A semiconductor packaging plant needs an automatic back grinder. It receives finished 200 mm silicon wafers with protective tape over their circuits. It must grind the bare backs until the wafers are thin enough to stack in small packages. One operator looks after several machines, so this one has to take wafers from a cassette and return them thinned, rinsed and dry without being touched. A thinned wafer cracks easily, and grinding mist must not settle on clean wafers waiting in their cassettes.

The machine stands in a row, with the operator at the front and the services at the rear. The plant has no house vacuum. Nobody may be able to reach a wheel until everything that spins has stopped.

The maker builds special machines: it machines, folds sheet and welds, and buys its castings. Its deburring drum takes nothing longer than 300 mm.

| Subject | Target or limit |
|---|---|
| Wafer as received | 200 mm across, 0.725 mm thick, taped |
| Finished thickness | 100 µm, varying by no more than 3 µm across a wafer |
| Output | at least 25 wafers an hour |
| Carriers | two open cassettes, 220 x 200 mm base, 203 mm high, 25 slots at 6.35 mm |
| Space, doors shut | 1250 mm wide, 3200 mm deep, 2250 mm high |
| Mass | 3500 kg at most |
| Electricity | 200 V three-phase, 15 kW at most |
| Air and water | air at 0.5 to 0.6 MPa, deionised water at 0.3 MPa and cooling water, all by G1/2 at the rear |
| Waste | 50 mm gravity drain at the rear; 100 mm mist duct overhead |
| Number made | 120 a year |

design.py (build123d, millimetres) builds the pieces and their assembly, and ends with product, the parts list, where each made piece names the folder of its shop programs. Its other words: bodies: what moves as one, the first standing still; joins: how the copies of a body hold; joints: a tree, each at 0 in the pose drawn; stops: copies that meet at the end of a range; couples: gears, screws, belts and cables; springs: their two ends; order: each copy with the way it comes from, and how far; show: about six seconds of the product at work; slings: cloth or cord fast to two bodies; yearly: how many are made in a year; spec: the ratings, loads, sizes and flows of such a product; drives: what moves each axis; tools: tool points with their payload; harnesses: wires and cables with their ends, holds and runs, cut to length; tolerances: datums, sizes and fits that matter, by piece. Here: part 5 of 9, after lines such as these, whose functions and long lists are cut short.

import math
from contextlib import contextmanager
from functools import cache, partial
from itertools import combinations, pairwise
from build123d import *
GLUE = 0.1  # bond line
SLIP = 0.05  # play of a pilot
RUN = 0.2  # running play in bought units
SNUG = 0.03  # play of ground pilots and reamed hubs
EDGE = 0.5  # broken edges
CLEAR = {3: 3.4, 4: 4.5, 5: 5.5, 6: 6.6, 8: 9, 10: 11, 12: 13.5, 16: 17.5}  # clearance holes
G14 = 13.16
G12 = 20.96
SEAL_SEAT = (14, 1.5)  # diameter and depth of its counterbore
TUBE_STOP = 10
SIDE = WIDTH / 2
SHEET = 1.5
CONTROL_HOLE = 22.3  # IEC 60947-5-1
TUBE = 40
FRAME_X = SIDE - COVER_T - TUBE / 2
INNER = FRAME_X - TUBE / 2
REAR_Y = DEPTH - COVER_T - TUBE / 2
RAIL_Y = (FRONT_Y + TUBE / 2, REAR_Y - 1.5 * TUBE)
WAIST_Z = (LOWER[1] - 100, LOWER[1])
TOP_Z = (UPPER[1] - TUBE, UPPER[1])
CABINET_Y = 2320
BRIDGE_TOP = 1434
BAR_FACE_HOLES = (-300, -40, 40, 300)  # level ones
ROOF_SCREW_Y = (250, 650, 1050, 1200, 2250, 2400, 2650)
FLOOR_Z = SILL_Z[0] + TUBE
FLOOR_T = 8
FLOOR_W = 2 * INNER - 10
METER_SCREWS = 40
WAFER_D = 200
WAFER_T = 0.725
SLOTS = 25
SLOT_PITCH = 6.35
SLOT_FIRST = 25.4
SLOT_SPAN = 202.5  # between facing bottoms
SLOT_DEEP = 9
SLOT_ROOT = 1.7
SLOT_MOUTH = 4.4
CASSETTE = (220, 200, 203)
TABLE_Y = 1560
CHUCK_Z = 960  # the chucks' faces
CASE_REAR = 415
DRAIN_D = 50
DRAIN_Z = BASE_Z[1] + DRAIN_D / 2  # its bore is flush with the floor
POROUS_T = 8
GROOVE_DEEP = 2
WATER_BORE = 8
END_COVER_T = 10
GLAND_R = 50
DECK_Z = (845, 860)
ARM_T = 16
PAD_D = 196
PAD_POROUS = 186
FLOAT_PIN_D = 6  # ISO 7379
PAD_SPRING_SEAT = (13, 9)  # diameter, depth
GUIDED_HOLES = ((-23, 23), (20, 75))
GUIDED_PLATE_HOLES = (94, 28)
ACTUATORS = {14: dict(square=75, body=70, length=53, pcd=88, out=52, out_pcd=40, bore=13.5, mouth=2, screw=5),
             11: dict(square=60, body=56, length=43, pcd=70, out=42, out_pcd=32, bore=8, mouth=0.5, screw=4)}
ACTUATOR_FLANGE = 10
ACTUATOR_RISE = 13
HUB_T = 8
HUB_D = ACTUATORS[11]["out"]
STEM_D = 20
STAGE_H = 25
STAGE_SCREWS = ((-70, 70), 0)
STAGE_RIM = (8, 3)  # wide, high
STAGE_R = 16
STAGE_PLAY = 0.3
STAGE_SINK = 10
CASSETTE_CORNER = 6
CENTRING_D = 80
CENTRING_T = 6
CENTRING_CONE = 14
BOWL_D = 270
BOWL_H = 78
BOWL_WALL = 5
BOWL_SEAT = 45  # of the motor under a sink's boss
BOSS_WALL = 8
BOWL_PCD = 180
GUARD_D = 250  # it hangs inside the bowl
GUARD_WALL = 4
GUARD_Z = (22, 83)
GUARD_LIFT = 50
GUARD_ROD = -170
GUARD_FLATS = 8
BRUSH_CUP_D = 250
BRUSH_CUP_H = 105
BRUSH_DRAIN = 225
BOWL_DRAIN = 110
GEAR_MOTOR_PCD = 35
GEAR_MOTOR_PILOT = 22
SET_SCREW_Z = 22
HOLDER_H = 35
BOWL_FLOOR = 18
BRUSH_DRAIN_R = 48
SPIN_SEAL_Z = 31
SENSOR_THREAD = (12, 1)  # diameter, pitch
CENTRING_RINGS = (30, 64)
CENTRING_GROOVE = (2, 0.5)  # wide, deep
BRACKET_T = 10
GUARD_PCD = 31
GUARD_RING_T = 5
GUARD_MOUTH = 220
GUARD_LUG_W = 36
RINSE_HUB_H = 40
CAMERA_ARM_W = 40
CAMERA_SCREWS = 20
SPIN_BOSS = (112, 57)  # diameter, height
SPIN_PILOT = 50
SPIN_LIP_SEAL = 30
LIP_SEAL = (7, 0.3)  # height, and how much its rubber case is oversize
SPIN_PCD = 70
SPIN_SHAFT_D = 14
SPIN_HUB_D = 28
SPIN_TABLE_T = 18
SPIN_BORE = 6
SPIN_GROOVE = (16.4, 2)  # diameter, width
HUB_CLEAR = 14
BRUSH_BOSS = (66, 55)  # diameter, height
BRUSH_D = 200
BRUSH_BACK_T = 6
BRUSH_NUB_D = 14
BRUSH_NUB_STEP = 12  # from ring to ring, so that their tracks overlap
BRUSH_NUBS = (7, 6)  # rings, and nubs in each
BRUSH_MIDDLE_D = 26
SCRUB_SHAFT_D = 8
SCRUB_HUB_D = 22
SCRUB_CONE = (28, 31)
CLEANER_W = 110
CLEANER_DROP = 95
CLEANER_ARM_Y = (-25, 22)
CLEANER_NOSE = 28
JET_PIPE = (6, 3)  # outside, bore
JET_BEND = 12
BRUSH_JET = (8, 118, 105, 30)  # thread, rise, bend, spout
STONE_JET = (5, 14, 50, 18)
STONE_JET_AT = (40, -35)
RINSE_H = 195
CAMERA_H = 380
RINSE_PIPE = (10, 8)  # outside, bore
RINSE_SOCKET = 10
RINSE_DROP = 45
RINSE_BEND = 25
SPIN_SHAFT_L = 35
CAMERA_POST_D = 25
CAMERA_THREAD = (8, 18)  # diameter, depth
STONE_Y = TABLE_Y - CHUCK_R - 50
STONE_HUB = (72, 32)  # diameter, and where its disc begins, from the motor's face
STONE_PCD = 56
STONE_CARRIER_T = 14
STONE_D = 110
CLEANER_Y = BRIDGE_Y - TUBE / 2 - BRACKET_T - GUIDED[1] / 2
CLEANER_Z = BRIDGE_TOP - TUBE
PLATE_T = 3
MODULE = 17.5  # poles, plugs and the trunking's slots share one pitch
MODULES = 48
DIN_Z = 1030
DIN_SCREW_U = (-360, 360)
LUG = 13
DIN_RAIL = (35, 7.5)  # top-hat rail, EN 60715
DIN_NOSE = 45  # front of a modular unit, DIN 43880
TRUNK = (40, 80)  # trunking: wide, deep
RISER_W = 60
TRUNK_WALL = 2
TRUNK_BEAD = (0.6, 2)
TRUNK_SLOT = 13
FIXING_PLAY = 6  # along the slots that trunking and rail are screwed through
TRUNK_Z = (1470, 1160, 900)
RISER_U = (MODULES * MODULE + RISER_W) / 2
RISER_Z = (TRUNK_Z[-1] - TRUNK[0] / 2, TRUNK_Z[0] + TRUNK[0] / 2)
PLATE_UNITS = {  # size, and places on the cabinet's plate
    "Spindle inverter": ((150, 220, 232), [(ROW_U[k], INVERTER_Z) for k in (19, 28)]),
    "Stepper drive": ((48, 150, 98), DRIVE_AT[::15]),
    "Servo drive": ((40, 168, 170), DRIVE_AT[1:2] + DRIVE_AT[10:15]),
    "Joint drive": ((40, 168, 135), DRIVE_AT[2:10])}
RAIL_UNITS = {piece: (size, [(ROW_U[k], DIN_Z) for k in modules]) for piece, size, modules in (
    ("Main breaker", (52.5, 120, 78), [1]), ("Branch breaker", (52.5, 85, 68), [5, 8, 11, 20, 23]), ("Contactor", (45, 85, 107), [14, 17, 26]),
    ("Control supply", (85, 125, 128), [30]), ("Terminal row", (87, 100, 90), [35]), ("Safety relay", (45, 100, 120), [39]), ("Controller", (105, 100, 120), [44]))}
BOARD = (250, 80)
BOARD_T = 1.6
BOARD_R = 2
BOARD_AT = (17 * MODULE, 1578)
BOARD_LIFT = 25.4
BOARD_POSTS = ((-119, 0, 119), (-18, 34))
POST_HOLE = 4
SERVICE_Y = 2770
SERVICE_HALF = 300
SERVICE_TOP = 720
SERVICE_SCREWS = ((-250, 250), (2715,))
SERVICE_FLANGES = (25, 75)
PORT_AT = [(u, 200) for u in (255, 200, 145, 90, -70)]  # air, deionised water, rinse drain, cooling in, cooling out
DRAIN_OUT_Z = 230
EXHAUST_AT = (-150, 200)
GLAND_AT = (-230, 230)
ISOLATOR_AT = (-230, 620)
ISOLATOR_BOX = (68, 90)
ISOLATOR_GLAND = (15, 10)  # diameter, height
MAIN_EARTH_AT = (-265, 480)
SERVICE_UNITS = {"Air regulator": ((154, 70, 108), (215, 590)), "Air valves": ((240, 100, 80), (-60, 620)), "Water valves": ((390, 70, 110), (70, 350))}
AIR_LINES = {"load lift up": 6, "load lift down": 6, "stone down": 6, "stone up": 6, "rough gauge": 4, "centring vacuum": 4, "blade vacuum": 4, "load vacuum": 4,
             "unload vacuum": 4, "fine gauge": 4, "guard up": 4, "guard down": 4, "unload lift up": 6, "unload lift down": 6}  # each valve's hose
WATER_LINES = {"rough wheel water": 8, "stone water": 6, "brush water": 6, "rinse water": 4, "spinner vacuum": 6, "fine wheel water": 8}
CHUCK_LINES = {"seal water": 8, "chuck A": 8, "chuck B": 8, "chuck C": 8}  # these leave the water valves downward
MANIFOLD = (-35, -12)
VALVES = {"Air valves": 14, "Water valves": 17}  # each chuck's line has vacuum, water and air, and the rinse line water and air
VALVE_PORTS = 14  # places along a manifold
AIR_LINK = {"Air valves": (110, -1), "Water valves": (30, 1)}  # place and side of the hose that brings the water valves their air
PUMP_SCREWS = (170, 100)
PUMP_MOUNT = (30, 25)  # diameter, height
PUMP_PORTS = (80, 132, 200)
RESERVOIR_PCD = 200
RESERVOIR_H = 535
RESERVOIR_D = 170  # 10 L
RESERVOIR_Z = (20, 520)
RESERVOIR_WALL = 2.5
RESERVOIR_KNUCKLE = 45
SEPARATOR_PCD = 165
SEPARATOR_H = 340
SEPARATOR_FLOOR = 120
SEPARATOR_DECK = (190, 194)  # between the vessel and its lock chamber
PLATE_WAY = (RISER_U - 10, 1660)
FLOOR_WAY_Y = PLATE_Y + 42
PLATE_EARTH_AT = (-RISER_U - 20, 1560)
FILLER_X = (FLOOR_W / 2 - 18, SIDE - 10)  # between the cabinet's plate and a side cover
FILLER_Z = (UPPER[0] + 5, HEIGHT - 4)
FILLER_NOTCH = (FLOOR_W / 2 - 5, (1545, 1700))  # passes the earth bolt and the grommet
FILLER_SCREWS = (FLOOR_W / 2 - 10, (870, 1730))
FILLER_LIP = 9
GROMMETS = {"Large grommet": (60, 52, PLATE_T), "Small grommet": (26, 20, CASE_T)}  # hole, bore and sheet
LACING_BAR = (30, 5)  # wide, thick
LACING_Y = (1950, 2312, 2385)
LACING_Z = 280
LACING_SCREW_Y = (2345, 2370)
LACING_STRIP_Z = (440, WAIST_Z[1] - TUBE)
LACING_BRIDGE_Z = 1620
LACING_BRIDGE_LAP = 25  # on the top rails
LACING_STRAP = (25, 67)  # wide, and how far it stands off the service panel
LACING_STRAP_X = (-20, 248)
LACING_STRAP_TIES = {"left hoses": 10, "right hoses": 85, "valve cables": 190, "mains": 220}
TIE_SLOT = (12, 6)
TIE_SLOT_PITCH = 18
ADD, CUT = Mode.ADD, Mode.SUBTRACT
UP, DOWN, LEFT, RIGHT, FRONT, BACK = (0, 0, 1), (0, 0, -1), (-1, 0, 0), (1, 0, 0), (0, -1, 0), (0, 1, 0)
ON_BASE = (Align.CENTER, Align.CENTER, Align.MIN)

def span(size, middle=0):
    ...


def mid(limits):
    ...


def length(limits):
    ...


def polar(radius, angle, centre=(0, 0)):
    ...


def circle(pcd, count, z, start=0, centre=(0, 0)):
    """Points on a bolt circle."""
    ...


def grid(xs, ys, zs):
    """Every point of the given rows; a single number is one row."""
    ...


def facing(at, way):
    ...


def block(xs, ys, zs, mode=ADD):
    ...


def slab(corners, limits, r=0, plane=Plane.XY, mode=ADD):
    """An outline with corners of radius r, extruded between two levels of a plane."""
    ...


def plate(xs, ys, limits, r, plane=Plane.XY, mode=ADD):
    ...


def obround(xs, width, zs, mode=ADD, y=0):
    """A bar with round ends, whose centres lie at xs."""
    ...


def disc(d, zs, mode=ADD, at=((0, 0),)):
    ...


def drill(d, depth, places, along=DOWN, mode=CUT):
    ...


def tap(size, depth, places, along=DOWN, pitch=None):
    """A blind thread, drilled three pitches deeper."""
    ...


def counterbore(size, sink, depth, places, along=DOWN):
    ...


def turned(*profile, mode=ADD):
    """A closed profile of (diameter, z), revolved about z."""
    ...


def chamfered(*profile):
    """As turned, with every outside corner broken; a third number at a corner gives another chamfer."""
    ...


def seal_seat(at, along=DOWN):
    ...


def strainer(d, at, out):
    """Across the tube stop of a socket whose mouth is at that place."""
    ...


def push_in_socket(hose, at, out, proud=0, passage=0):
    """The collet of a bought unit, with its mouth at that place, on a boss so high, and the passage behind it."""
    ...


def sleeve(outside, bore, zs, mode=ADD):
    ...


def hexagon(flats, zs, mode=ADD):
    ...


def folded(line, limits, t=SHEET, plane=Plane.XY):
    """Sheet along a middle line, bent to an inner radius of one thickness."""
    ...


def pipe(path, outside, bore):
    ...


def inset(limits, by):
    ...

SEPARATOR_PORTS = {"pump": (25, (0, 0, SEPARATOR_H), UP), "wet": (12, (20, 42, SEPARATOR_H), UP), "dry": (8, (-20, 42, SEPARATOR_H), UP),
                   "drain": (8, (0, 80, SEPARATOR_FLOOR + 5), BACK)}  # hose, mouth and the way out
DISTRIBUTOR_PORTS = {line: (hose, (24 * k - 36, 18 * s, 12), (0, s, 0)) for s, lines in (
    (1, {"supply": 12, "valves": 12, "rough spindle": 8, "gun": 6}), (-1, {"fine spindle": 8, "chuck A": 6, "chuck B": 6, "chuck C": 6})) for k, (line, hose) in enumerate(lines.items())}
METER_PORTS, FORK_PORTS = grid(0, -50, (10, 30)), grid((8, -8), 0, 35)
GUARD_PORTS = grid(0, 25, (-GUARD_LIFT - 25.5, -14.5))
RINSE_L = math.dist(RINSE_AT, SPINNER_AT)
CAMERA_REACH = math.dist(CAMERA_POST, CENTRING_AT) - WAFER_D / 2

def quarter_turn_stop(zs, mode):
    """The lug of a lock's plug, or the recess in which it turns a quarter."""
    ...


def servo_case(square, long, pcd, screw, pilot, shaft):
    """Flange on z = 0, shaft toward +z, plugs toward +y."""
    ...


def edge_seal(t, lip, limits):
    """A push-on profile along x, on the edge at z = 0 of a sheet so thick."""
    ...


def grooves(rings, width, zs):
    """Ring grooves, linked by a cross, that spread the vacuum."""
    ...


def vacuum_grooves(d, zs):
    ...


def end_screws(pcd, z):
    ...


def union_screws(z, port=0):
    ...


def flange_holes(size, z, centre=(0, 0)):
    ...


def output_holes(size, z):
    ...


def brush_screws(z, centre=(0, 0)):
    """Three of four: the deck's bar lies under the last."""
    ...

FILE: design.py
def make_cassette_stage():
    rim, high = STAGE_RIM
    with BuildPart() as part:
        plate(span(CASSETTE[0] + 2 * rim), span(CASSETTE[1] + 2 * rim), (0, STAGE_H + high), STAGE_R)
        plate(span(CASSETTE[0] + 2 * STAGE_PLAY), span(CASSETTE[1] + 2 * STAGE_PLAY), (STAGE_H, STAGE_H + high), CASSETTE_CORNER + STAGE_PLAY, mode=CUT)
        counterbore(6, STAGE_SINK, STAGE_H, grid(*STAGE_SCREWS, STAGE_H))
        drill(SENSOR_THREAD[0], STAGE_H, [(0, 0, STAGE_H)])
    return part.part


def make_cassette():
    """Wafer slots 200. It stands on its H-bar end and opens toward +y."""
    (w, d, h), root = CASSETTE, SLOT_SPAN / 2
    comb = [(root + 3, 4), (root - SLOT_DEEP, 4)]
    for k in range(SLOTS):
        z = SLOT_FIRST + k * SLOT_PITCH
        comb += [(root - SLOT_DEEP, z - SLOT_MOUTH / 2), (root, z - SLOT_ROOT / 2), (root, z + SLOT_ROOT / 2), (root - SLOT_DEEP, z + SLOT_MOUTH / 2)]
    comb += [(root - SLOT_DEEP, h - 4), (root + 3, h - 4)]
    with BuildPart() as part:
        for zs in ((0, 4), (h - 4, h)):
            plate(span(w), span(d), zs, CASSETTE_CORNER)
        plate(span(160), (20, d), (0, 4), 10, mode=CUT)
        for angle, ends in ((0, (5 - d / 2, 36)), (180, (-36, d / 2 - 5)), (-48, span(36)), (228, span(36))):
            slab(comb, ends, plane=Plane.XZ.rotated((0, 0, angle)))
    return part.part


def make_wafer():
    with BuildPart() as part:
        disc(WAFER_D, (0, WAFER_T))
        with Locations((0, WAFER_D / 2 - 1 + math.sqrt(2), 0)):
            Box(2, 2, 2, rotation=(0, 0, 45), mode=CUT)
    return part.part


def make_centring_table():
    top = CHUCK_Z - DECK_Z[1] - ACTUATOR_RISE
    with BuildPart() as part:
        chamfered((WATER_BORE, 0, 0), (HUB_D, 0), (HUB_D, HUB_T), (STEM_D, HUB_T), (STEM_D, top - CENTRING_CONE), (HUB_D, top - CENTRING_CONE), (CENTRING_D, top - CENTRING_T), (CENTRING_D, top), (WATER_BORE, top, 0))
        seal_seat((0, 0, 0), UP)
        grooves(CENTRING_RINGS, CENTRING_GROOVE[0], (top - CENTRING_GROOVE[1], top))
        drill(CLEAR[4], HUB_T, output_holes(11, HUB_T))
    return part.part


def make_camera_post():
    with BuildPart() as part:
        chamfered((0, 0), (CAMERA_POST_D, 0), (CAMERA_POST_D, CAMERA_H), (0, CAMERA_H))
        tap(*CAMERA_THREAD, [(0, 0, 0)], UP)
        tap(*CAMERA_THREAD, [(0, 0, CAMERA_H)])
    return part.part


def make_camera_arm():
    with BuildPart() as part:
        obround((0, CAMERA_REACH), CAMERA_ARM_W, (0, BRACKET_T))
        drill(CLEAR[8], BRACKET_T, [(0, 0, BRACKET_T)])
        drill(CLEAR[4], BRACKET_T, grid(CAMERA_REACH, span(CAMERA_SCREWS), BRACKET_T))
    return part.part


def make_camera():
    with BuildPart() as part:
        plate(span(32), span(32), (-45, 0), 3)
        turned((0, -45), (30, -45), (30, -80), (66, -80), (66, -96), (26, -96), (26, -85), (0, -85))
        drill(4, 8, grid(0, span(20), 0))
    return part.part


def bowl(d, high, boss, pilot, seal, holes):
    """A sink round a hollow boss, whose lip seal keeps its motor dry."""
    (wide, top), inside = boss, d - 2 * BOWL_WALL
    chamfered((wide - 2 * BOSS_WALL, 0), (d, 0), (d, high), (inside, high, 0), (inside, BOWL_FLOOR), (wide, BOWL_FLOOR), (wide, top, 0), (seal, top, 0),
              (seal, BOWL_SEAT), (wide - 2 * BOSS_WALL, BOWL_SEAT))
    disc(pilot + GLUE, (BOWL_SEAT, top - LIP_SEAL[0] - 1), CUT)
    tap(5, 12, holes, UP)


def make_lip_seal(shaft, outside):
    """DIN 3760, with its lip toward the water at z = 0."""
    high, over = LIP_SEAL
    with BuildPart() as part:
        turned((outside + over, 0), (outside + over, 1 - high), (outside - 1, -high), (shaft + 1, -high), (shaft + 1, -3), (shaft, -2), (shaft, -1), (shaft + 4, -1), (shaft + 4, 2 - high), (outside - 3, 2 - high), (outside - 3, 0))
    return part.part


def make_spinner_bowl():
    with BuildPart() as part:
        bowl(BOWL_D, BOWL_H, SPIN_BOSS, SPIN_PILOT, SPIN_LIP_SEAL, circle(BOWL_PCD, 3, 0))
        drill(5, SPIN_BOSS[1] - BOWL_SEAT, circle(SPIN_PCD, 4, SPIN_BOSS[1], 45))
        drill(G12, BOWL_FLOOR, [(0, BOWL_DRAIN, 0)], UP)
    return part.part


def make_spin_motor_case():
    with BuildPart() as part:  # a rotary joint on its tail leads the vacuum into the shaft
        add(servo_case(60, 80, 70, 5, 50, 14))
        turned((16, -80), (26, -80), (26, -92), (12, -92), (12, -102), (6, -102), (6, -90), (4, -90), (4, -80 - GLUE), (16, -80 - GLUE))
    return part.part


def make_spin_motor_shaft():
    with BuildPart() as part:
        turned((5, -80), (14, -80), (14, -55), (28, -55), (28, -15), (14, -15), (14, SPIN_SHAFT_L - 1), (12, SPIN_SHAFT_L), (5, SPIN_SHAFT_L))
        block((6, 7), span(14), span(10, SET_SCREW_Z), CUT)
    return part.part


def make_spin_table():
    """From the motor's flange."""
    top = CHUCK_Z - DECK_Z[1] - BOWL_SEAT
    with BuildPart() as part:
        chamfered((SPIN_SHAFT_D + SNUG, HUB_CLEAR), (SPIN_HUB_D, HUB_CLEAR), (SPIN_HUB_D, top - SPIN_TABLE_T, 3), (PAD_D, top - SPIN_TABLE_T), (PAD_D, top), (PAD_POROUS, top), (PAD_POROUS, top - POROUS_T),
                  (SPIN_BORE, top - POROUS_T, 0), (SPIN_BORE, SPIN_SHAFT_L, 0), (SPIN_SHAFT_D + SNUG, SPIN_SHAFT_L))
        sleeve(SPIN_GROOVE[0], SPIN_SHAFT_D, span(SPIN_GROOVE[1], SPIN_SEAL_Z), CUT)  # O-ring 14 x 1.5
        vacuum_grooves(PAD_POROUS, (top - POROUS_T - GROOVE_DEEP, top - POROUS_T))
        drill(4, 9, [(SPIN_HUB_D / 2, 0, SET_SCREW_Z)], LEFT)
    return part.part


def make_splash_guard():
    with BuildPart() as part:
        sleeve(GUARD_D, GUARD_D - 2 * GUARD_WALL, GUARD_Z)
    return part.part


def make_guard_ring():
    with BuildPart() as part:
        disc(GUARD_D, (0, GUARD_RING_T))
        obround((GUARD_ROD, 0), GUARD_LUG_W, (0, GUARD_RING_T))
        disc(GUARD_MOUTH, (0, GUARD_RING_T), CUT)
        drill(CLEAR[6], GUARD_RING_T, [(GUARD_ROD, 0, GUARD_RING_T)])
    return part.part


def make_guard_cylinder():
    with BuildPart() as part:
        plate(span(35.5), span(35.5), (-GUARD_LIFT - 37, 0), 4)
        turned((0, 0), (10 + RUN, 0), (10 + RUN, -15), (20 + RUN, -15), (20 + RUN, -GUARD_LIFT - 25), (0, -GUARD_LIFT - 25), mode=CUT)
        for s in (1, -1):  # its bush fits the rod's flats
            block(span(12), (s * (GUARD_FLATS + SLIP) / 2, s * 6), (-15, 0))
        drill(5, 12, circle(GUARD_PCD, 2, 0, 45))
        for at in GUARD_PORTS:
            push_in_socket(4, at, BACK, 8, 6)
    return part.part


def make_guard_rod():
    top = length(DECK_Z) + GUARD_Z[1]
    with BuildPart() as part:
        turned((0, -GUARD_LIFT - 25), (20, -GUARD_LIFT - 25), (20, -GUARD_LIFT - 15), (10, -GUARD_LIFT - 15), (10, top), (6, top), (6, top - 12), (0, top - 12))
        for s in (1, -1):  # two flats keep the guard from swinging
            block(span(12), (s * GUARD_FLATS / 2, s * 6), (-GUARD_LIFT - 15, top), CUT)
    return part.part


def make_rinse_hub():
    with BuildPart() as part:
        chamfered((WATER_BORE, 0, 0), (HUB_D, 0), (HUB_D, HUB_T), (STEM_D, HUB_T, 1), (STEM_D, RINSE_HUB_H), (RINSE_PIPE[0] + GLUE, RINSE_HUB_H, 0), (RINSE_PIPE[0] + GLUE, RINSE_SOCKET),
                  (WATER_BORE, RINSE_SOCKET, 0))
        seal_seat((0, 0, 0), UP)
        drill(CLEAR[4], HUB_T, output_holes(11, HUB_T))
    return part.part


def make_rinse_pipe():
    with BuildPart() as part:
        with BuildLine() as path:
            FilletPolyline((0, 0, RINSE_SOCKET), (0, 0, RINSE_H), (RINSE_L, 0, RINSE_H), (RINSE_L, 0, RINSE_H - RINSE_DROP), radius=RINSE_BEND)
        pipe(path.wire(), *RINSE_PIPE)
    return part.part


def make_rinse_nozzle():
    with BuildPart() as part:
        turned((10, 10), (16, 10), (16, -8), (5, -16), (2, -16), (6, 0), (10, 0))
    return part.part


def water_jet(thread, rise, bend, spout):
    """A tube that is screwed into z = 0 and leans toward +x."""
    with BuildPart() as part:
        with BuildLine(Plane.XZ) as path:
            FilletPolyline((0, -thread), (0, rise), polar(spout, 90 - bend, (0, rise)), radius=JET_BEND)
        pipe(path.wire(), *JET_PIPE)
    return part.part


def make_brush_jet():
    return water_jet(*BRUSH_JET)


def make_stone_jet():
    return water_jet(*STONE_JET)


def make_brush_cup():
    with BuildPart() as part:
        bowl(BRUSH_CUP_D, BRUSH_CUP_H, BRUSH_BOSS, GEAR_MOTOR_PILOT, GEAR_MOTOR_PILOT + GLUE, brush_screws(0))
        counterbore(4, 4, BRUSH_BOSS[1] - BOWL_SEAT, circle(GEAR_MOTOR_PCD, 4, BRUSH_BOSS[1], 45))
        drill(G14, BOWL_FLOOR, [(*polar(BRUSH_DRAIN_R, BRUSH_DRAIN), 0)], UP)
    return part.part


def make_scrub_holder():
    """Carries the brush on a gear motor's shaft; from the motor's face."""
    with BuildPart() as part:
        chamfered((SCRUB_SHAFT_D + SNUG, HUB_CLEAR, 0), (SCRUB_HUB_D, HUB_CLEAR), (SCRUB_HUB_D, SCRUB_CONE[0]), (STONE_D, SCRUB_CONE[1]), (STONE_D, HOLDER_H), (SCRUB_SHAFT_D + SNUG, HOLDER_H, 0))
        drill(4, 9, [(SCRUB_HUB_D / 2, 0, SET_SCREW_Z)], LEFT)
    return part.part


def make_tape_brush():
    """It scrubs the whole of a wafer's tape; the jet soaks it between wafers."""
    top, (rings, count) = CHUCK_Z - DECK_Z[1] - BOWL_SEAT - HOLDER_H, BRUSH_NUBS
    nubs = [p for k in range(rings) for p in circle(BRUSH_D - BRUSH_NUB_D - 2 * k * BRUSH_NUB_STEP - 2 * EDGE, count, 0, 180 * k / count)]
    with BuildPart() as part:
        disc(BRUSH_D, (0, BRUSH_BACK_T))
        disc(BRUSH_MIDDLE_D, (BRUSH_BACK_T, top))
        disc(BRUSH_NUB_D, (BRUSH_BACK_T, top), ADD, nubs)
    return part.part


def make_stone_hub():
    """From the motor's face. Three pins slide in it and drive the stone's carrier."""
    (d, back), (seat, deep), bore = STONE_HUB, PAD_SPRING_SEAT, SCRUB_SHAFT_D + SNUG
    face = back + ARM_T
    with BuildPart() as part:
        chamfered((bore, HUB_CLEAR, 0), (SCRUB_HUB_D, HUB_CLEAR), (SCRUB_HUB_D, back), (d, back), (d, face), (seat, face, 0), (seat, face - deep), (bore, face - deep, 0))
        drill(FLOAT_PIN_D + RUN, ARM_T, circle(STONE_PCD, 3, face, 60))
        drill(4, 9, [(SCRUB_HUB_D / 2, 0, SET_SCREW_Z)], LEFT)
    return part.part


def make_stone_carrier():
    (seat, deep), t = PAD_SPRING_SEAT, STONE_CARRIER_T
    with BuildPart() as part:  # a worn stone is changed with it
        chamfered((0, -t), (STONE_D, -t), (STONE_D, 0, 3), (seat, 0, 0), (seat, -deep), (0, -deep))
        drill(5, t, circle(STONE_PCD, 3, 0, 60))
    return part.part


def make_chuck_stone():
    with BuildPart() as part:
        sleeve(STONE_D, STONE_D - 40, (0, 10))
    return part.part


def make_cleaner_plate():
    with BuildPart() as part:
        plate((CLEANER_Z - CLEANER_DROP, BRIDGE_TOP), span(CLEANER_W), (-BRACKET_T, 0), 5, Plane.ZX)
        drill(CLEAR[6], BRACKET_T, grid(BAR_FACE_HOLES[1:3], 0, BRIDGE_TOP - TUBE / 2) + grid(GUIDED_HOLES[0], 0, [CLEANER_Z - z for z in GUIDED_HOLES[1]]), FRONT)
    return part.part


def make_cleaner_arm():
    reach = STONE_Y - CLEANER_Y
    edge = [(CLEANER_NOSE, reach - CLEANER_NOSE), *[(CLEANER_W / 2, y) for y in CLEANER_ARM_Y]]
    with BuildPart() as part:
        slab([(-x, y) for x, y in edge[::-1]] + edge, (-BRACKET_T, 0), 8)
        drill(CLEAR[6], BRACKET_T, grid(span(GUIDED_PLATE_HOLES[0]), span(GUIDED_PLATE_HOLES[1]), 0))
        drill(GEAR_MOTOR_PILOT + SLIP, BRACKET_T, [(0, reach, 0)])
        drill(6, BRACKET_T, [(*STONE_JET_AT, 0)])
        counterbore(4, 4, BRACKET_T, circle(GEAR_MOTOR_PCD, 4, -BRACKET_T, 45, (0, reach)), UP)
    return part.part


# ---------------------------------------------------------------- Cabinet and utilities

def unit_screws(size, at=(0, 0), z=0):
    return grid(at[0], span(size[1] - 12, at[1]), z)

def make_cabinet_plate():
    with BuildPart() as part:
        plate(span(FLOOR_W), (WAIST_Z[1] - TUBE, TOP_Z[1] - 3), (-PLATE_T, 0), 5)
        drill(CLEAR[6], PLATE_T, grid(BAR_FACE_HOLES[::3], (WAIST_Z[1] - TUBE / 2, mid(TOP_Z)), 0))
        drill(4, PLATE_T, [p for size, places in PLATE_UNITS.values() for at in places for p in unit_screws(size, at)])
        drill(4, PLATE_T, grid(DIN_SCREW_U, (DIN_Z, *TRUNK_Z), 0) + grid(span(2 * RISER_U), TRUNK_Z[::2], 0))
        drill(4, PLATE_T, [(u + x, BOARD_AT[1] + y, 0) for u in span(2 * BOARD_AT[0]) for x, y, _ in grid(*BOARD_POSTS, 0)])
        drill(6, PLATE_T, [(*PLATE_EARTH_AT, 0)])
        drill(4, PLATE_T, grid(span(2 * FILLER_SCREWS[0]), FILLER_SCREWS[1], 0))
        disc(GROMMETS["Large grommet"][0], (-PLATE_T, 0), CUT, grid(span(2 * PLATE_WAY[0]), PLATE_WAY[1], 0))
    return part.part


def make_cabinet_filler():
    """It shuts the cabinet off from the wet bay, from the plate to the side cover and round the rails."""
    (inner, outer), (low, high), (notch, (first, last)), rail = FILLER_X, FILLER_Z, FILLER_NOTCH, FRAME_X + TUBE / 2
    sill, head = WAIST_Z[1] + 1, TOP_Z[0] - 1
    with BuildPart() as part:
        slab([(inner, sill), (rail - 1, sill), (rail - 1, low), (outer, low), (outer, high), (rail + 1, high), (rail + 1, head), (inner, head),
              (inner, last), (notch, last), (notch, first), (inner, first)], span(PLATE_T), 2, Plane.XZ)
        drill(CLEAR[4], PLATE_T, grid(FILLER_SCREWS[0], -PLATE_T / 2, FILLER_SCREWS[1]), BACK)
    return part.part


def make_cabinet_seal():
    return edge_seal(PLATE_T, FILLER_LIP, FILLER_Z)


def make_cabinet_floor():
    x, (front, step, rear) = FRAME_X + 12, (CABINET_Y + TUBE / 2 + 10, RAIL_Y[1] - 5, REAR_Y - 14)
    edge = [(x, front), (x, step), (INNER - 5, step), (INNER - 5, rear)]
    with BuildPart() as part:
        slab(edge + [(-u, v) for u, v in edge[::-1]], (0, PLATE_T), 3)
        drill(CLEAR[6], PLATE_T, grid(span(2 * FRAME_X), ROOF_SCREW_Y[-2:], PLATE_T))
        disc(GROMMETS["Large grommet"][0], (0, PLATE_T), CUT, grid(span(2 * RISER_U), FLOOR_WAY_Y, 0))
    return part.part


def make_plate_unit(size):
    """A drive or computer with its back on z = 0: two lugs, a finned sink, and a keypad in front. Its sockets look up and down."""
    w, h, d = size
    with BuildPart() as part:
        block(span(w), span(h), (0, 4))
        block(span(w), span(h - 2 * LUG), (4, d - 4))
        with Locations((0, 0, 0.8 * d)), GridLocations(10, 1, int(w // 10) - 1, 1):
            Box(5, h, 0.2 * d, mode=CUT)
        plate(span(0.6 * w), span(0.25 * h, 0.2 * h), (d - 4, d), 2)
        drill(5, 4, unit_screws(size, z=4))
    return part.part


def make_spindle_inverter():
    w, h, d = PLATE_UNITS["Spindle inverter"][0]
    fans = grid(span(w / 2), h / 2 - LUG, 0.8 * d)
    with BuildPart() as part:  # two fans draw the air up through its sink
        add(make_plate_unit((w, h, d)))
        drill(58, 25, fans, FRONT)
        drill(26, 25, fans, FRONT, ADD)
    return part.part


def make_io_board():
    with BuildPart() as part:
        plate(span(BOARD[0]), span(BOARD[1]), (0, BOARD_T), BOARD_R)
        drill(POST_HOLE, BOARD_T, grid(*BOARD_POSTS, BOARD_T))
    return part.part


def make_board_post():
    """A nylon post on an M4 stud, whose split barb snaps through the board."""
    top = BOARD_LIFT + BOARD_T
    with BuildPart() as part:
        turned((0, -6), (4, -6), (4, BOARD_LIFT), (POST_HOLE - GLUE, BOARD_LIFT), (POST_HOLE - GLUE, top), (POST_HOLE + 0.6, top), (2.5, top + 4), (0, top + 4))
        hexagon(7, (0, BOARD_LIFT))
        block(span(1), span(9), (BOARD_LIFT - 5, top + 4), CUT)
    return part.part


def make_din_rail():
    half = [(13.5, 0), (13.5, 6.5), (17.5, 6.5), (17.5, 7.5), (12.5, 7.5), (12.5, 1)]  # top-hat rail 35 x 7.5
    with BuildPart() as part:
        slab(half + [(-y, z) for y, z in half[::-1]], span(MODULES * MODULE), plane=Plane.YZ)
        for u in DIN_SCREW_U:
            obround(span(FIXING_PLAY, u), CLEAR[4], (0, 1), CUT)
    return part.part


def rail_unit(piece, nose=0):
    """A case whose lips take the flanges of a top-hat rail on z = 0. Gives its width, height, and the levels of its shoulders and front."""
    w, h, d = RAIL_UNITS[piece][0]
    (rail_w, rail_h), shoulder = DIN_RAIL, 0.7 * d
    block(span(w), span(h), (2, shoulder))
    block(span(w), span(nose or 0.55 * h), (shoulder, d + rail_h))
    block(span(w), span(rail_w - 1), (2, rail_h), CUT)
    block(span(w), span(rail_w + GLUE), (rail_h - 1 - SLIP, rail_h), CUT)
    return w, h, shoulder, d + rail_h


def in_a_row(width, count):
    return [width * ((k + 0.5) / count - 0.5) for k in range(count)]


def terminal_screws(places):
    drill(7, 6, places)
    with Locations(*places), Locations((0, 0, -6)):
        Box(5, 1, 3, mode=CUT)


def module_seams(width, count, height, levels):
    with Locations(*grid(0, 0, levels)), GridLocations(width / count, 1, count - 1, 1):
        Box(0.8, height, 2, mode=CUT)


def make_breaker(piece):
    with BuildPart() as part:
        w, h, shoulder, front = rail_unit(piece, DIN_NOSE)
        terminal_screws(grid(in_a_row(w, 3), span(h - 20), shoulder))
        module_seams(w, 3, h, front)
        drill(18, w - 8, [(4 - w / 2, -5, front - 4)], RIGHT, ADD)
        slab([(-8, front), (-2, front), (6, front + 11), (1, front + 13)], span(w - 12), 1, Plane.YZ)  # the toggle, switched on
    return part.part


def make_contactor():
    with BuildPart() as part:
        w, h, shoulder, front = rail_unit("Contactor")
        terminal_screws(grid(in_a_row(w, 3), span(h - 18), shoulder) + grid(in_a_row(w, 4), span(0.4 * h), front))
        plate(span(w / 2), span(10), (front - 3, front), 1, mode=CUT)
        block(span(8), span(6), (front - 3, front))  # the armature's flag
    return part.part


def make_control_supply():
    with BuildPart() as part:
        w, h, shoulder, front = rail_unit("Control supply")
        terminal_screws(grid(in_a_row(w / 2, 4), span(h - 20), shoulder))
        with Locations((0, 0, front)), GridLocations(7, h / 4, int(w // 7) - 1, 2):  # vents
            Box(3, h / 5, 4, mode=CUT)
    return part.part


def make_rail_modules(piece, count):
    """Slices side by side, each with its terminals and a window for its lamps."""
    with BuildPart() as part:
        w, h, shoulder, front = rail_unit(piece)
        terminal_screws(grid(in_a_row(w, count), span(h - 20), shoulder))
        module_seams(w, count, h, front)
        with Locations(*grid(in_a_row(w, count), h / 10, front)):
            Box(0.4 * w / count, h / 5, 1, mode=CUT)
    return part.part


def make_trunking():
    (wide, deep), xs = TRUNK, span(MODULES * MODULE)
    with BuildPart() as part:
        block(xs, span(wide), (0, deep))
        block(xs, span(wide - 2 * TRUNK_WALL), (TRUNK_WALL, deep - TRUNK_BEAD[1]), CUT)
        block(xs, span(wide - 2 * TRUNK_WALL - 2 * TRUNK_BEAD[0]), (TRUNK_WALL, deep), CUT)
        with Locations((0, 0, 8)), GridLocations(MODULE, 1, MODULES, 1):
            Box(TRUNK_SLOT, wide, deep, align=ON_BASE, mode=CUT)
        for u in DIN_SCREW_U:
            obround(span(FIXING_PLAY, u), CLEAR[4], (0, TRUNK_WALL), CUT)
    return part.part


def service_screws(unit, z=0):
    size, at = SERVICE_UNITS[unit]
    return grid(span(size[0] - 14, at[0]), at[1], z)


def make_riser():
    """Upright trunking; its fingers are broken out where the level ones meet it."""
    (level, deep), wide = TRUNK, RISER_W
    with BuildPart() as part:
        block(span(wide), RISER_Z, (0, deep))
        block(span(wide - 2 * TRUNK_WALL), RISER_Z, (TRUNK_WALL, deep - TRUNK_BEAD[1]), CUT)
        block(span(wide - 2 * TRUNK_WALL - 2 * TRUNK_BEAD[0]), RISER_Z, (TRUNK_WALL, deep), CUT)
        for above, below in pairwise(TRUNK_Z):
            with Locations((0, mid((above, below)), 8)), GridLocations(1, MODULE, 1, int((above - below - 2 * level) // MODULE)):
                Box(wide, TRUNK_SLOT, deep, align=ON_BASE, mode=CUT)
        for z in TRUNK_Z:
            block(span(wide), (z - level, z + level / 2), (8, deep), CUT)
        with BuildSketch():
            with Locations(*grid(0, TRUNK_Z[::2], 0)):
                SlotCenterToCenter(FIXING_PLAY, CLEAR[4], rotation=90)
        extrude(amount=TRUNK_WALL, mode=CUT)
    return part.part


def make_trunking_lid(long, wide):
    """Its barbs snap under the beads of the fingers."""
    (bead, neck), tip = TRUNK_BEAD, wide / 2 - TRUNK_WALL
    rib = tip - bead
    half = [(wide / 2, SHEET), (wide / 2, 0), (rib, 0), (rib, -neck), (tip, -neck), (rib, -2 * neck), (rib - 1, -2 * neck), (rib - 1, 0)]
    with BuildPart() as part:
        with BuildSketch(Plane.YZ):
            Polygon(*[(-y, z) for y, z in half], *half[::-1], align=None)
        extrude(amount=long / 2, both=True)
    return part.part


def make_service_panel():
    floor = FLOOR_Z + FLOOR_T
    with BuildPart() as part:
        folded([(SERVICE_TOP, -SERVICE_FLANGES[0]), (SERVICE_TOP, -PLATE_T / 2), (floor + PLATE_T / 2, -PLATE_T / 2), (floor + PLATE_T / 2, -SERVICE_FLANGES[1])], span(2 * SERVICE_HALF), PLATE_T, Plane.YZ)
        drill(CLEAR[6], PLATE_T, grid(SERVICE_SCREWS[0], floor, SERVICE_SCREWS[1][0] - SERVICE_Y), BACK)
        for d, places in ((27.5, PORT_AT), (DRAIN_D, [(0, DRAIN_OUT_Z)]), (32.5, [GLAND_AT, EXHAUST_AT]), (CONTROL_HOLE, [ISOLATOR_AT])):
            disc(d, (-PLATE_T, 0), CUT, places)
        drill(CLEAR[6], PLATE_T, [p for unit in SERVICE_UNITS for p in service_screws(unit)])
        drill(6, PLATE_T, [(*MAIN_EARTH_AT, 0)])
    return part.part


def make_service_port():
    with BuildPart() as part:  # G1/2 inside
        disc(27, (-25, 0))
        hexagon(32, (0, 14))
        turned((0, 14), (20.96, 14), (20.96, 0), (7.8, 0), (7.8, TUBE_STOP - 25), (12, TUBE_STOP - 25), (12, -25), (0, -25), mode=CUT)
    return part.part


def make_cooling_fork():
    """Plugs into a port and parts its line for the two spindles."""
    with BuildPart() as part:
        disc(12, (-TUBE_STOP, 8))
        obround(span(16), 16, (8, FORK_PORTS[0][2]))
        for at in FORK_PORTS:
            push_in_socket(8, at, UP, passage=10)
        obround(span(16), 6, (11, 17), CUT)
        disc(8, (-TUBE_STOP, 14), CUT)
    return part.part


def make_exhaust_port():
    with BuildPart() as part:
        disc(32, (-25, 24))
        hexagon(38, (0, 8))
        turned((0, 24), (25, 24), (25, 4), (19, 4), (19, TUBE_STOP - 25), (25, TUBE_STOP - 25), (25, -25), (0, -25), mode=CUT)
        strainer(19, (0, 0, -25), DOWN)
    return part.part


def make_mains_gland():
    with BuildPart() as part:
        turned((0, -14), (32, -14), (32, 0), (36, 6), (36, 22), (28, 28), (0, 28))
        hexagon(40, (0, 6))
        disc(20, (-14, 28), CUT)
    return part.part


def make_isolator():
    with BuildPart() as part:
        plate(span(64), span(64), (0, 5), 5)
        disc(22, (-22, 0))
        disc(12 + RUN, (-15, 5), CUT)
        quarter_turn_stop((-12.1, -7.9), CUT)
    return part.part


def isolator_glands(side):
    return grid((-MODULE, 0, MODULE), side * (ISOLATOR_BOX[1] / 2 + ISOLATOR_GLAND[1]), -50)


def make_isolator_contacts():
    with BuildPart() as part:  # a sealed box round the terminals, with a gland for each core
        plate(span(ISOLATOR_BOX[0]), span(ISOLATOR_BOX[1]), (-80, -12), 6)
        for side in (1, -1):
            drill(*ISOLATOR_GLAND, isolator_glands(side), (0, -side, 0), ADD)
        disc(22, (-22, -12), CUT)
    return part.part


def make_isolator_knob():
    with BuildPart() as part:
        turned((0, -14), (12, -14), (12, 5), (44, 5), (42, 10), (0, 10))
        obround(span(40), 12, (10, 28))
        quarter_turn_stop((-12, -8), ADD)
    return part.part


def service_unit(unit):
    """The back plate of a unit that hangs behind the service panel, on z = 0."""
    w, h, _ = SERVICE_UNITS[unit][0]
    block(span(w), span(h), (-12, 0))
    drill(6, 10, grid(span(w - 14), 0, 0))


def make_air_regulator():
    with BuildPart() as part:
        service_unit("Air regulator")
        for x in span(76):
            plate(span(70, x), span(70), (-85, -12), 6)
            drill(56, 147, [(x, 0, -50)], FRONT, ADD)
        drill(44, 100, [(38, 0, -50)], BACK, ADD)
        drill(42, 23, [(38, 0, -85)], DOWN, ADD)
        plate(span(10, -38), span(36), (-100, -85), 3)  # handle of the shut-off valve, with its eye for a padlock
        drill(7, 10, [(-43, 0, -93)], RIGHT)
        drill(30, 10, [(-5, 0, -50)], RIGHT, ADD)
        for s in (1, -1):
            push_in_socket(12, (73 * s, 0, -50), (s, 0, 0), passage=62)
    return part.part


def valve_ports(unit, lines, side=1):
    """Where each line leaves a bank's manifold, on its upper or lower side."""
    w, h, _ = SERVICE_UNITS[unit][0]
    return {line: ((w - 30) * ((k + 0.5) / VALVE_PORTS - 0.5), side * h / 2, mid(MANIFOLD)) for k, line in enumerate(lines)}


def valve_feeds(unit):
    """Mouth and direction of a bank's inlets for pressure and vacuum, and of its end of the air link."""
    (w, h, _), (link, side) = SERVICE_UNITS[unit][0], AIR_LINK[unit]
    return ((w / 2, 0, mid(MANIFOLD)), RIGHT), ((w / 2 - 25, -h / 2, mid(MANIFOLD)), FRONT), ((link, side * h / 2, mid(MANIFOLD)), (0, side, 0))


def valve_bank(unit, upper, lower, vacuum):
    (w, h, d), count = SERVICE_UNITS[unit][0], VALVES[unit]
    with BuildPart() as part:
        service_unit(unit)
        block(span(w), span(h), MANIFOLD)
        with Locations((0, 0, (MANIFOLD[0] - d) / 2)), GridLocations((w - 30) / count, 1, count, 1):
            Box((w - 30) / count - 2, h - 14, d + MANIFOLD[0])
        for lines, side in ((upper, 1), (lower, -1)):
            for line, at in valve_ports(unit, lines, side).items():
                push_in_socket(lines[line], at, (0, side, 0))
        for hose, port in zip((12, vacuum, 8), valve_feeds(unit)):
            push_in_socket(hose, *port)
    return part.part


def make_air_valves():
    return valve_bank("Air valves", AIR_LINES, {}, 8)


def make_water_valves():
    return valve_bank("Water valves", WATER_LINES, CHUCK_LINES, 12)


def make_flow_meter():
    with BuildPart() as part:
        plate(span(30), span(70), (0, 40), 3)
        for at in METER_PORTS:
            push_in_socket(8, at, FRONT, 15, 50)
        drill(5, 26, [(0, 10, 33)])
        plate(span(22), span(50), (39, 40), 1, mode=CUT)
        drill(4, 8, grid(0, span(METER_SCREWS), 0), UP)
    return part.part


def make_water_separator():
    """Takes the water out of the vacuum lines, which enter by its lid. The water falls through a flap into the lock chamber.
    When that is full, its own pilot valve vents it: the flap shuts and it drains by a check valve, while the vessel above stays under vacuum."""
    lid, floor = SEPARATOR_H - 15, SEPARATOR_FLOOR
    with BuildPart() as part:
        turned((126, 0), (SEPARATOR_PCD + 20, 0), (SEPARATOR_PCD + 20, 4), (130, 4), (130, lid - 12), (145, lid - 12), (145, lid), (0, lid), (0, floor - 2), (126, floor - 2))
        for hose, at, out in SEPARATOR_PORTS.values():
            push_in_socket(hose, at, out, 16, 14)
        plate((55, 92), span(30), span(60, mid(SEPARATOR_DECK)), 3)  # pilot valve
        disc(126, (floor, lid - 8), CUT)
        sleeve(126, 20, SEPARATOR_DECK)
        drill(CLEAR[6], 4, circle(SEPARATOR_PCD, 3, 4, 60))
    return part.part


def make_vacuum_pump():
    with BuildPart() as part:
        plate(span(PUMP_SCREWS[0] + 30), span(PUMP_SCREWS[1] + 30), (0, 10), 6)
        block(span(80), span(110), (10, 40))
        for d, ys in ((140, (-150, -110)), (130, (-110, 70)), (100, (70, 100)), (165, (100, 165))):  # fan cowl, motor, lantern, pump
            drill(d, length(ys), [(0, ys[0], 95)], BACK, ADD)
        with Locations(facing((0, -20, 95), BACK)), PolarLocations(65, 24):  # cooling ribs
            Box(10, 3, 170)
        plate(span(80), (-60, 20), (150, 195), 6)
        ports = grid(span(PUMP_PORTS[0]), *PUMP_PORTS[1:])
        drill(36, 60, ports, mode=ADD)
        for at in ports:
            push_in_socket(25, at, UP, passage=18)
        push_in_socket(8, (0, 175, 95), BACK, 10)  # seal water
        drill(CLEAR[8], 10, grid(span(PUMP_SCREWS[0]), span(PUMP_SCREWS[1]), 10))
    return part.part


def make_pump_mount():
    d, high = PUMP_MOUNT
    with BuildPart() as part:
        turned((0, -FLOOR_T), (8, -FLOOR_T), (8, 0), (d, 0), (d, 2), (d - 4, high / 2), (d, high - 2), (d, high), (8, high), (8, high - 11), (0, high - 11))
    return part.part


def make_air_reservoir():
    with BuildPart() as room:
        disc(RESERVOIR_D - 2 * RESERVOIR_WALL, inset(RESERVOIR_Z, RESERVOIR_WALL))
        fillet(room.edges().filter_by(GeomType.CIRCLE), RESERVOIR_KNUCKLE - RESERVOIR_WALL)
        disc(G12, (mid(RESERVOIR_Z), RESERVOIR_H))
    with BuildPart() as part:
        disc(RESERVOIR_D, RESERVOIR_Z)
        fillet(part.edges().filter_by(GeomType.CIRCLE), RESERVOIR_KNUCKLE)
        turned((110, 0), (RESERVOIR_PCD + 20, 0), (RESERVOIR_PCD + 20, 4), (120, 4), (120, 40), (110, 40))
        disc(30, (RESERVOIR_Z[1], RESERVOIR_H))
        for z, stages in ((RESERVOIR_Z[1] - 90, ((26, 95), (18, 130), (22, 136))), (RESERVOIR_Z[0] + 9, ((14, 105), (20, 125)))):  # safety valve, drain cock
            for (d, far), near in zip(stages, (0, *(far for _, far in stages))):
                drill(d, far - near, [(0, near, z)], BACK, ADD)
        block(span(4), (100, 130), (RESERVOIR_Z[0] + 15, RESERVOIR_Z[0] + 30))
        add(room.part, mode=CUT)
        drill(CLEAR[6], 4, circle(RESERVOIR_PCD, 3, 4))
    return part.part


def make_air_distributor():
    with BuildPart() as part:
        disc(G12, (-12, 0))
        plate(span(100), span(36), (0, 24), 4)
        for hose, at, out in DISTRIBUTOR_PORTS.values():
            push_in_socket(hose, at, out, passage=6)
        drill(10, 90, [(-45, 0, 12)], RIGHT)
        disc(12, (-12, 12), CUT)
    return part.part


def make_drain_hose():
    start, fall = TABLE_Y + CASE_REAR + 20, CABINET_Y + 130
    with BuildPart() as part:
        with BuildLine() as path:
            FilletPolyline((0, start, DRAIN_Z), (0, fall, DRAIN_Z), (0, fall, DRAIN_OUT_Z), (0, SERVICE_Y - 8, DRAIN_OUT_Z), radius=170)
        pipe(path.wire(), DRAIN_D + 8, DRAIN_D - 0.5)  # stretched over its spigots
    return part.part


def make_lacing_bar():
    """Stands on the rear floor and reaches through the base, where the table's lines are tied to it."""
    (wide, t), (tip, rise, heel) = LACING_BAR, LACING_Y
    floor = FLOOR_Z + FLOOR_T
    with BuildPart() as part:
        folded([(heel, floor + t / 2), (rise, floor + t / 2), (rise, LACING_Z - t / 2), (tip, LACING_Z - t / 2)], span(wide), t, Plane.YZ)
        drill(CLEAR[6], t, grid(0, LACING_SCREW_Y, floor + t))
    return part.part


def make_lacing_strip():
    """Hangs from the cabinet's cross bar; the table's lines rise along it."""
    wide, t = LACING_BAR
    with BuildPart() as part:
        block(span(wide), span(t), LACING_STRIP_Z)
        fillet(part.edges().filter_by(Axis.Y).group_by(Axis.Z)[0], t)
    return part.part


def make_lacing_bridge():
    """Hangs between the top rails, and carries the columns' cables to the cabinet."""
    wide, t = LACING_BAR
    x, low, top = INNER - t / 2, LACING_BRIDGE_Z - t / 2, TOP_Z[0] + LACING_BRIDGE_LAP
    with BuildPart() as part:
        folded([(-x, top), (-x, low), (x, low), (x, top)], span(wide), t, Plane.XZ)
    return part.part


def make_lacing_strap():
    """Stands on the back of the service panel, which is y = 0, over the water valves. Each bundle is tied through a pair of slots."""
    (wide, deep), (left, right) = LACING_STRAP, inset(LACING_STRAP_X, PLATE_T / 2)
    with BuildPart() as part:
        folded([(left, 0), (left, PLATE_T / 2 - deep), (right, PLATE_T / 2 - deep), (right, 0)], span(wide), PLATE_T)
        with BuildSketch(Plane.XZ.offset(deep)) as slots:
            with Locations(*[(x, 0) for x in LACING_STRAP_TIES.values()]), GridLocations(TIE_SLOT_PITCH, 1, 2, 1):
                SlotOverall(*TIE_SLOT, rotation=90)
        extrude(slots.sketch, -PLATE_T, mode=CUT)
    return part.part


def make_hose_clip():
    with BuildPart() as part:
        sleeve(DRAIN_D + 10, DRAIN_D + 8, span(12))
        block(span(20), (DRAIN_D / 2 + 4.5, DRAIN_D / 2 + 14), span(12))
    return part.part


# ---------------------------------------------------------------- Putting it together
# Each module is listed once, in the order of assembly. That gives every copy its place, body, joins and step.

PLACES, BODIES, JOINS, ORDER = {}, {"frame": []}, [], [[]]
JOINTS, STOPS, COUPLES, DRIVES, TOOLS, SPRINGS, BELLOWS, SADDLES = [], [], [], [], [], [], [], {}
HERE = Location()
TABLE = Pos(0, TABLE_Y)
FRONT_FACE = Location(Plane(origin=(0, 0, 0), x_dir=RIGHT, z_dir=FRONT))


def rear_face(y):
    return Location(Plane(origin=(0, y, 0), x_dir=LEFT, z_dir=BACK))


def side_face(s, y=0, z=0):
    return Location(Plane(origin=(s * SIDE, y, z), x_dir=(0, s, 0), z_dir=(s, 0, 0)))


def point(at, p=(0, 0, 0)):
    return [round(v, 4) for v in (at * Pos(p)).position]


def direction(at, way=UP):
    return [round(v, 6) for v in (at * Pos(way)).position - at.position]


def place(piece, at, body="frame"):
    PLACES.setdefault(piece, []).append(at)
    name = f"{piece}-{len(PLACES[piece])}"
    BODIES.setdefault(body, []).append(name)
    return name


def where(copy):
    piece, number = copy.rsplit("-", 1)
    return PLACES[piece][int(number) - 1]


def nearest(piece, *p):
    return f"{piece}-{1 + min(range(len(PLACES[piece])), key=lambda k: math.dist(point(PLACES[piece][k]), p))}"


def step(names, way=UP, travel=300, then=()):
    """The way in, told from the seat outward; then lists any further straight moves."""
    moves = {"path": [[travel * v for v in way], *map(list, then)]} if then else {"from": list(way), "travel": travel}
    ORDER[-1].append({"put": list(names), **moves})
    return names


def put(piece, at, way=UP, body="frame", travel=300, then=(), **joins):
    """One copy, which comes from its own direction way; joins are given as weld=copy, glue=[copies] and so on."""
    name = place(piece, at, body)
    step([name], direction(at, way), travel, then)
    for kind, others in joins.items():
        JOINS.extend([name, other, kind] for other in ([others] if isinstance(others, str) else others))
    return name


def put_all(piece, places, way=UP, body="frame", travel=300, then=(), **joins):
    """Copies that don't touch each other and come the same way."""
    names = step([place(piece, at, body) for at in places], direction(places[0], way), travel, then)
    JOINS.extend([name, other, kind] for kind, other in joins.items() for name in names)
    return names


def screws(size, long, at, points, out=UP, body="frame", kind="Cap", clear=2, then=()):
    return put_all(f"{kind} screw M{size}x{long}", [at * facing(p, out) for p in points], UP, body, long + clear, then)


def buttons(size, long, at, points, out=UP, body="frame", **way):
    return screws(size, long, at, points, out, body, "Button", **way)


@contextmanager
def group(name, way=UP, travel=1200, then=()):
    ORDER.append([])
    yield
    steps = ORDER.pop()
    ORDER[-1].append({"group": name, "steps": steps})
    step(["@" + name], way, travel, then)


def joint(name, kind, on, at, limits=None, axis=UP, **more):
    """The body of that name moves on another, about or along an axis of the place at."""
    JOINTS.append({"name": name, "type": kind, "on": on, "moves": name, "at": point(at), "axis": direction(at, axis), **({"range": list(limits)} if limits else {}), **more})


def ends(name, limits, pair):
    STOPS.extend({"joint": name, "at": at, "between": list(pair)} for at in limits)


def spring(copy, at, long, lower, upper):
    """A spring that stands on one body and reaches up to another."""
    SPRINGS.append({"copy": copy, "from": [lower, point(at)], "to": [upper, point(at, (0, 0, long))]})


def drive(name, by, rated, peak, speed, brake=False):
    DRIVES.append({"joint": name, "by": list(by), "rated": rated, "peak": peak, "speed": speed, "brake": brake})


def actuator(name, size, on, at, turn, limits, speed=180, ported=False):
    """A flat servo screwed into its seat, with its joint; gives the place of its output face."""
    kind, out = "Ported servo" if ported else f"Servo {size}", at * Rot(Z=turn) * Pos(Z=ACTUATOR_RISE)
    pair = step([place(kind + " case", at, on), place(kind + " output", at * Rot(Z=turn), name)], direction(at), 80)
    screws(ACTUATORS[size]["screw"], 16, at, flange_holes(size, ACTUATOR_FLANGE - ACTUATORS[size]["screw"]), body=on)
    if ported:
        bore_seal(out * Pos(Z=SEAL_SEAT[1]), name)
    joint(name, "hinge", on, at, limits)
    drive(name, pair, *{14: (6.8, 28), 11: (4.2, 11)}[size], speed)
    return out


def bore_seal(at, body, way=UP):
    """The O-ring in a counterbore whose upper face is at."""
    put("Bore seal", at * Pos(Z=-SEAL_SEAT[1] / 2), way, body, 20)


def tie_mount(name, at, p, out, along, body="frame", then=()):
    """A saddle that the wiring knows by that name."""
    SADDLES[name] = put("Tie mount", at * Location(Plane(p, along, out)), body=body, travel=12, then=then)


def spindle_end(at, cover, pcd, size, gland, port, shaft, on, body):
    """Encoder, cover, glands and rotary union; at lies on the housing's end and looks outward."""
    union = at * Pos(Z=END_COVER_T)
    put("Encoder ring", at, body=body, glue=shaft)
    with group(f"{body} cover", direction(at), 100):
        put("Encoder head", at, DOWN, on, glue=put(cover, at, body=on))
        for thread, y in ((gland, GLAND_R), (12, -GLAND_R)):
            put(f"Gland M{thread}", union * Pos(0, y), body=on, travel=30)
    screws(size, 16, at, end_screws(pcd, END_COVER_T - size), body=on)
    step([place("Union body", union * Rot(Z=port), on), place("Union rotor", union, body)], direction(at), 60)
    screws(4, 16, union, union_screws(6, port), body=on)
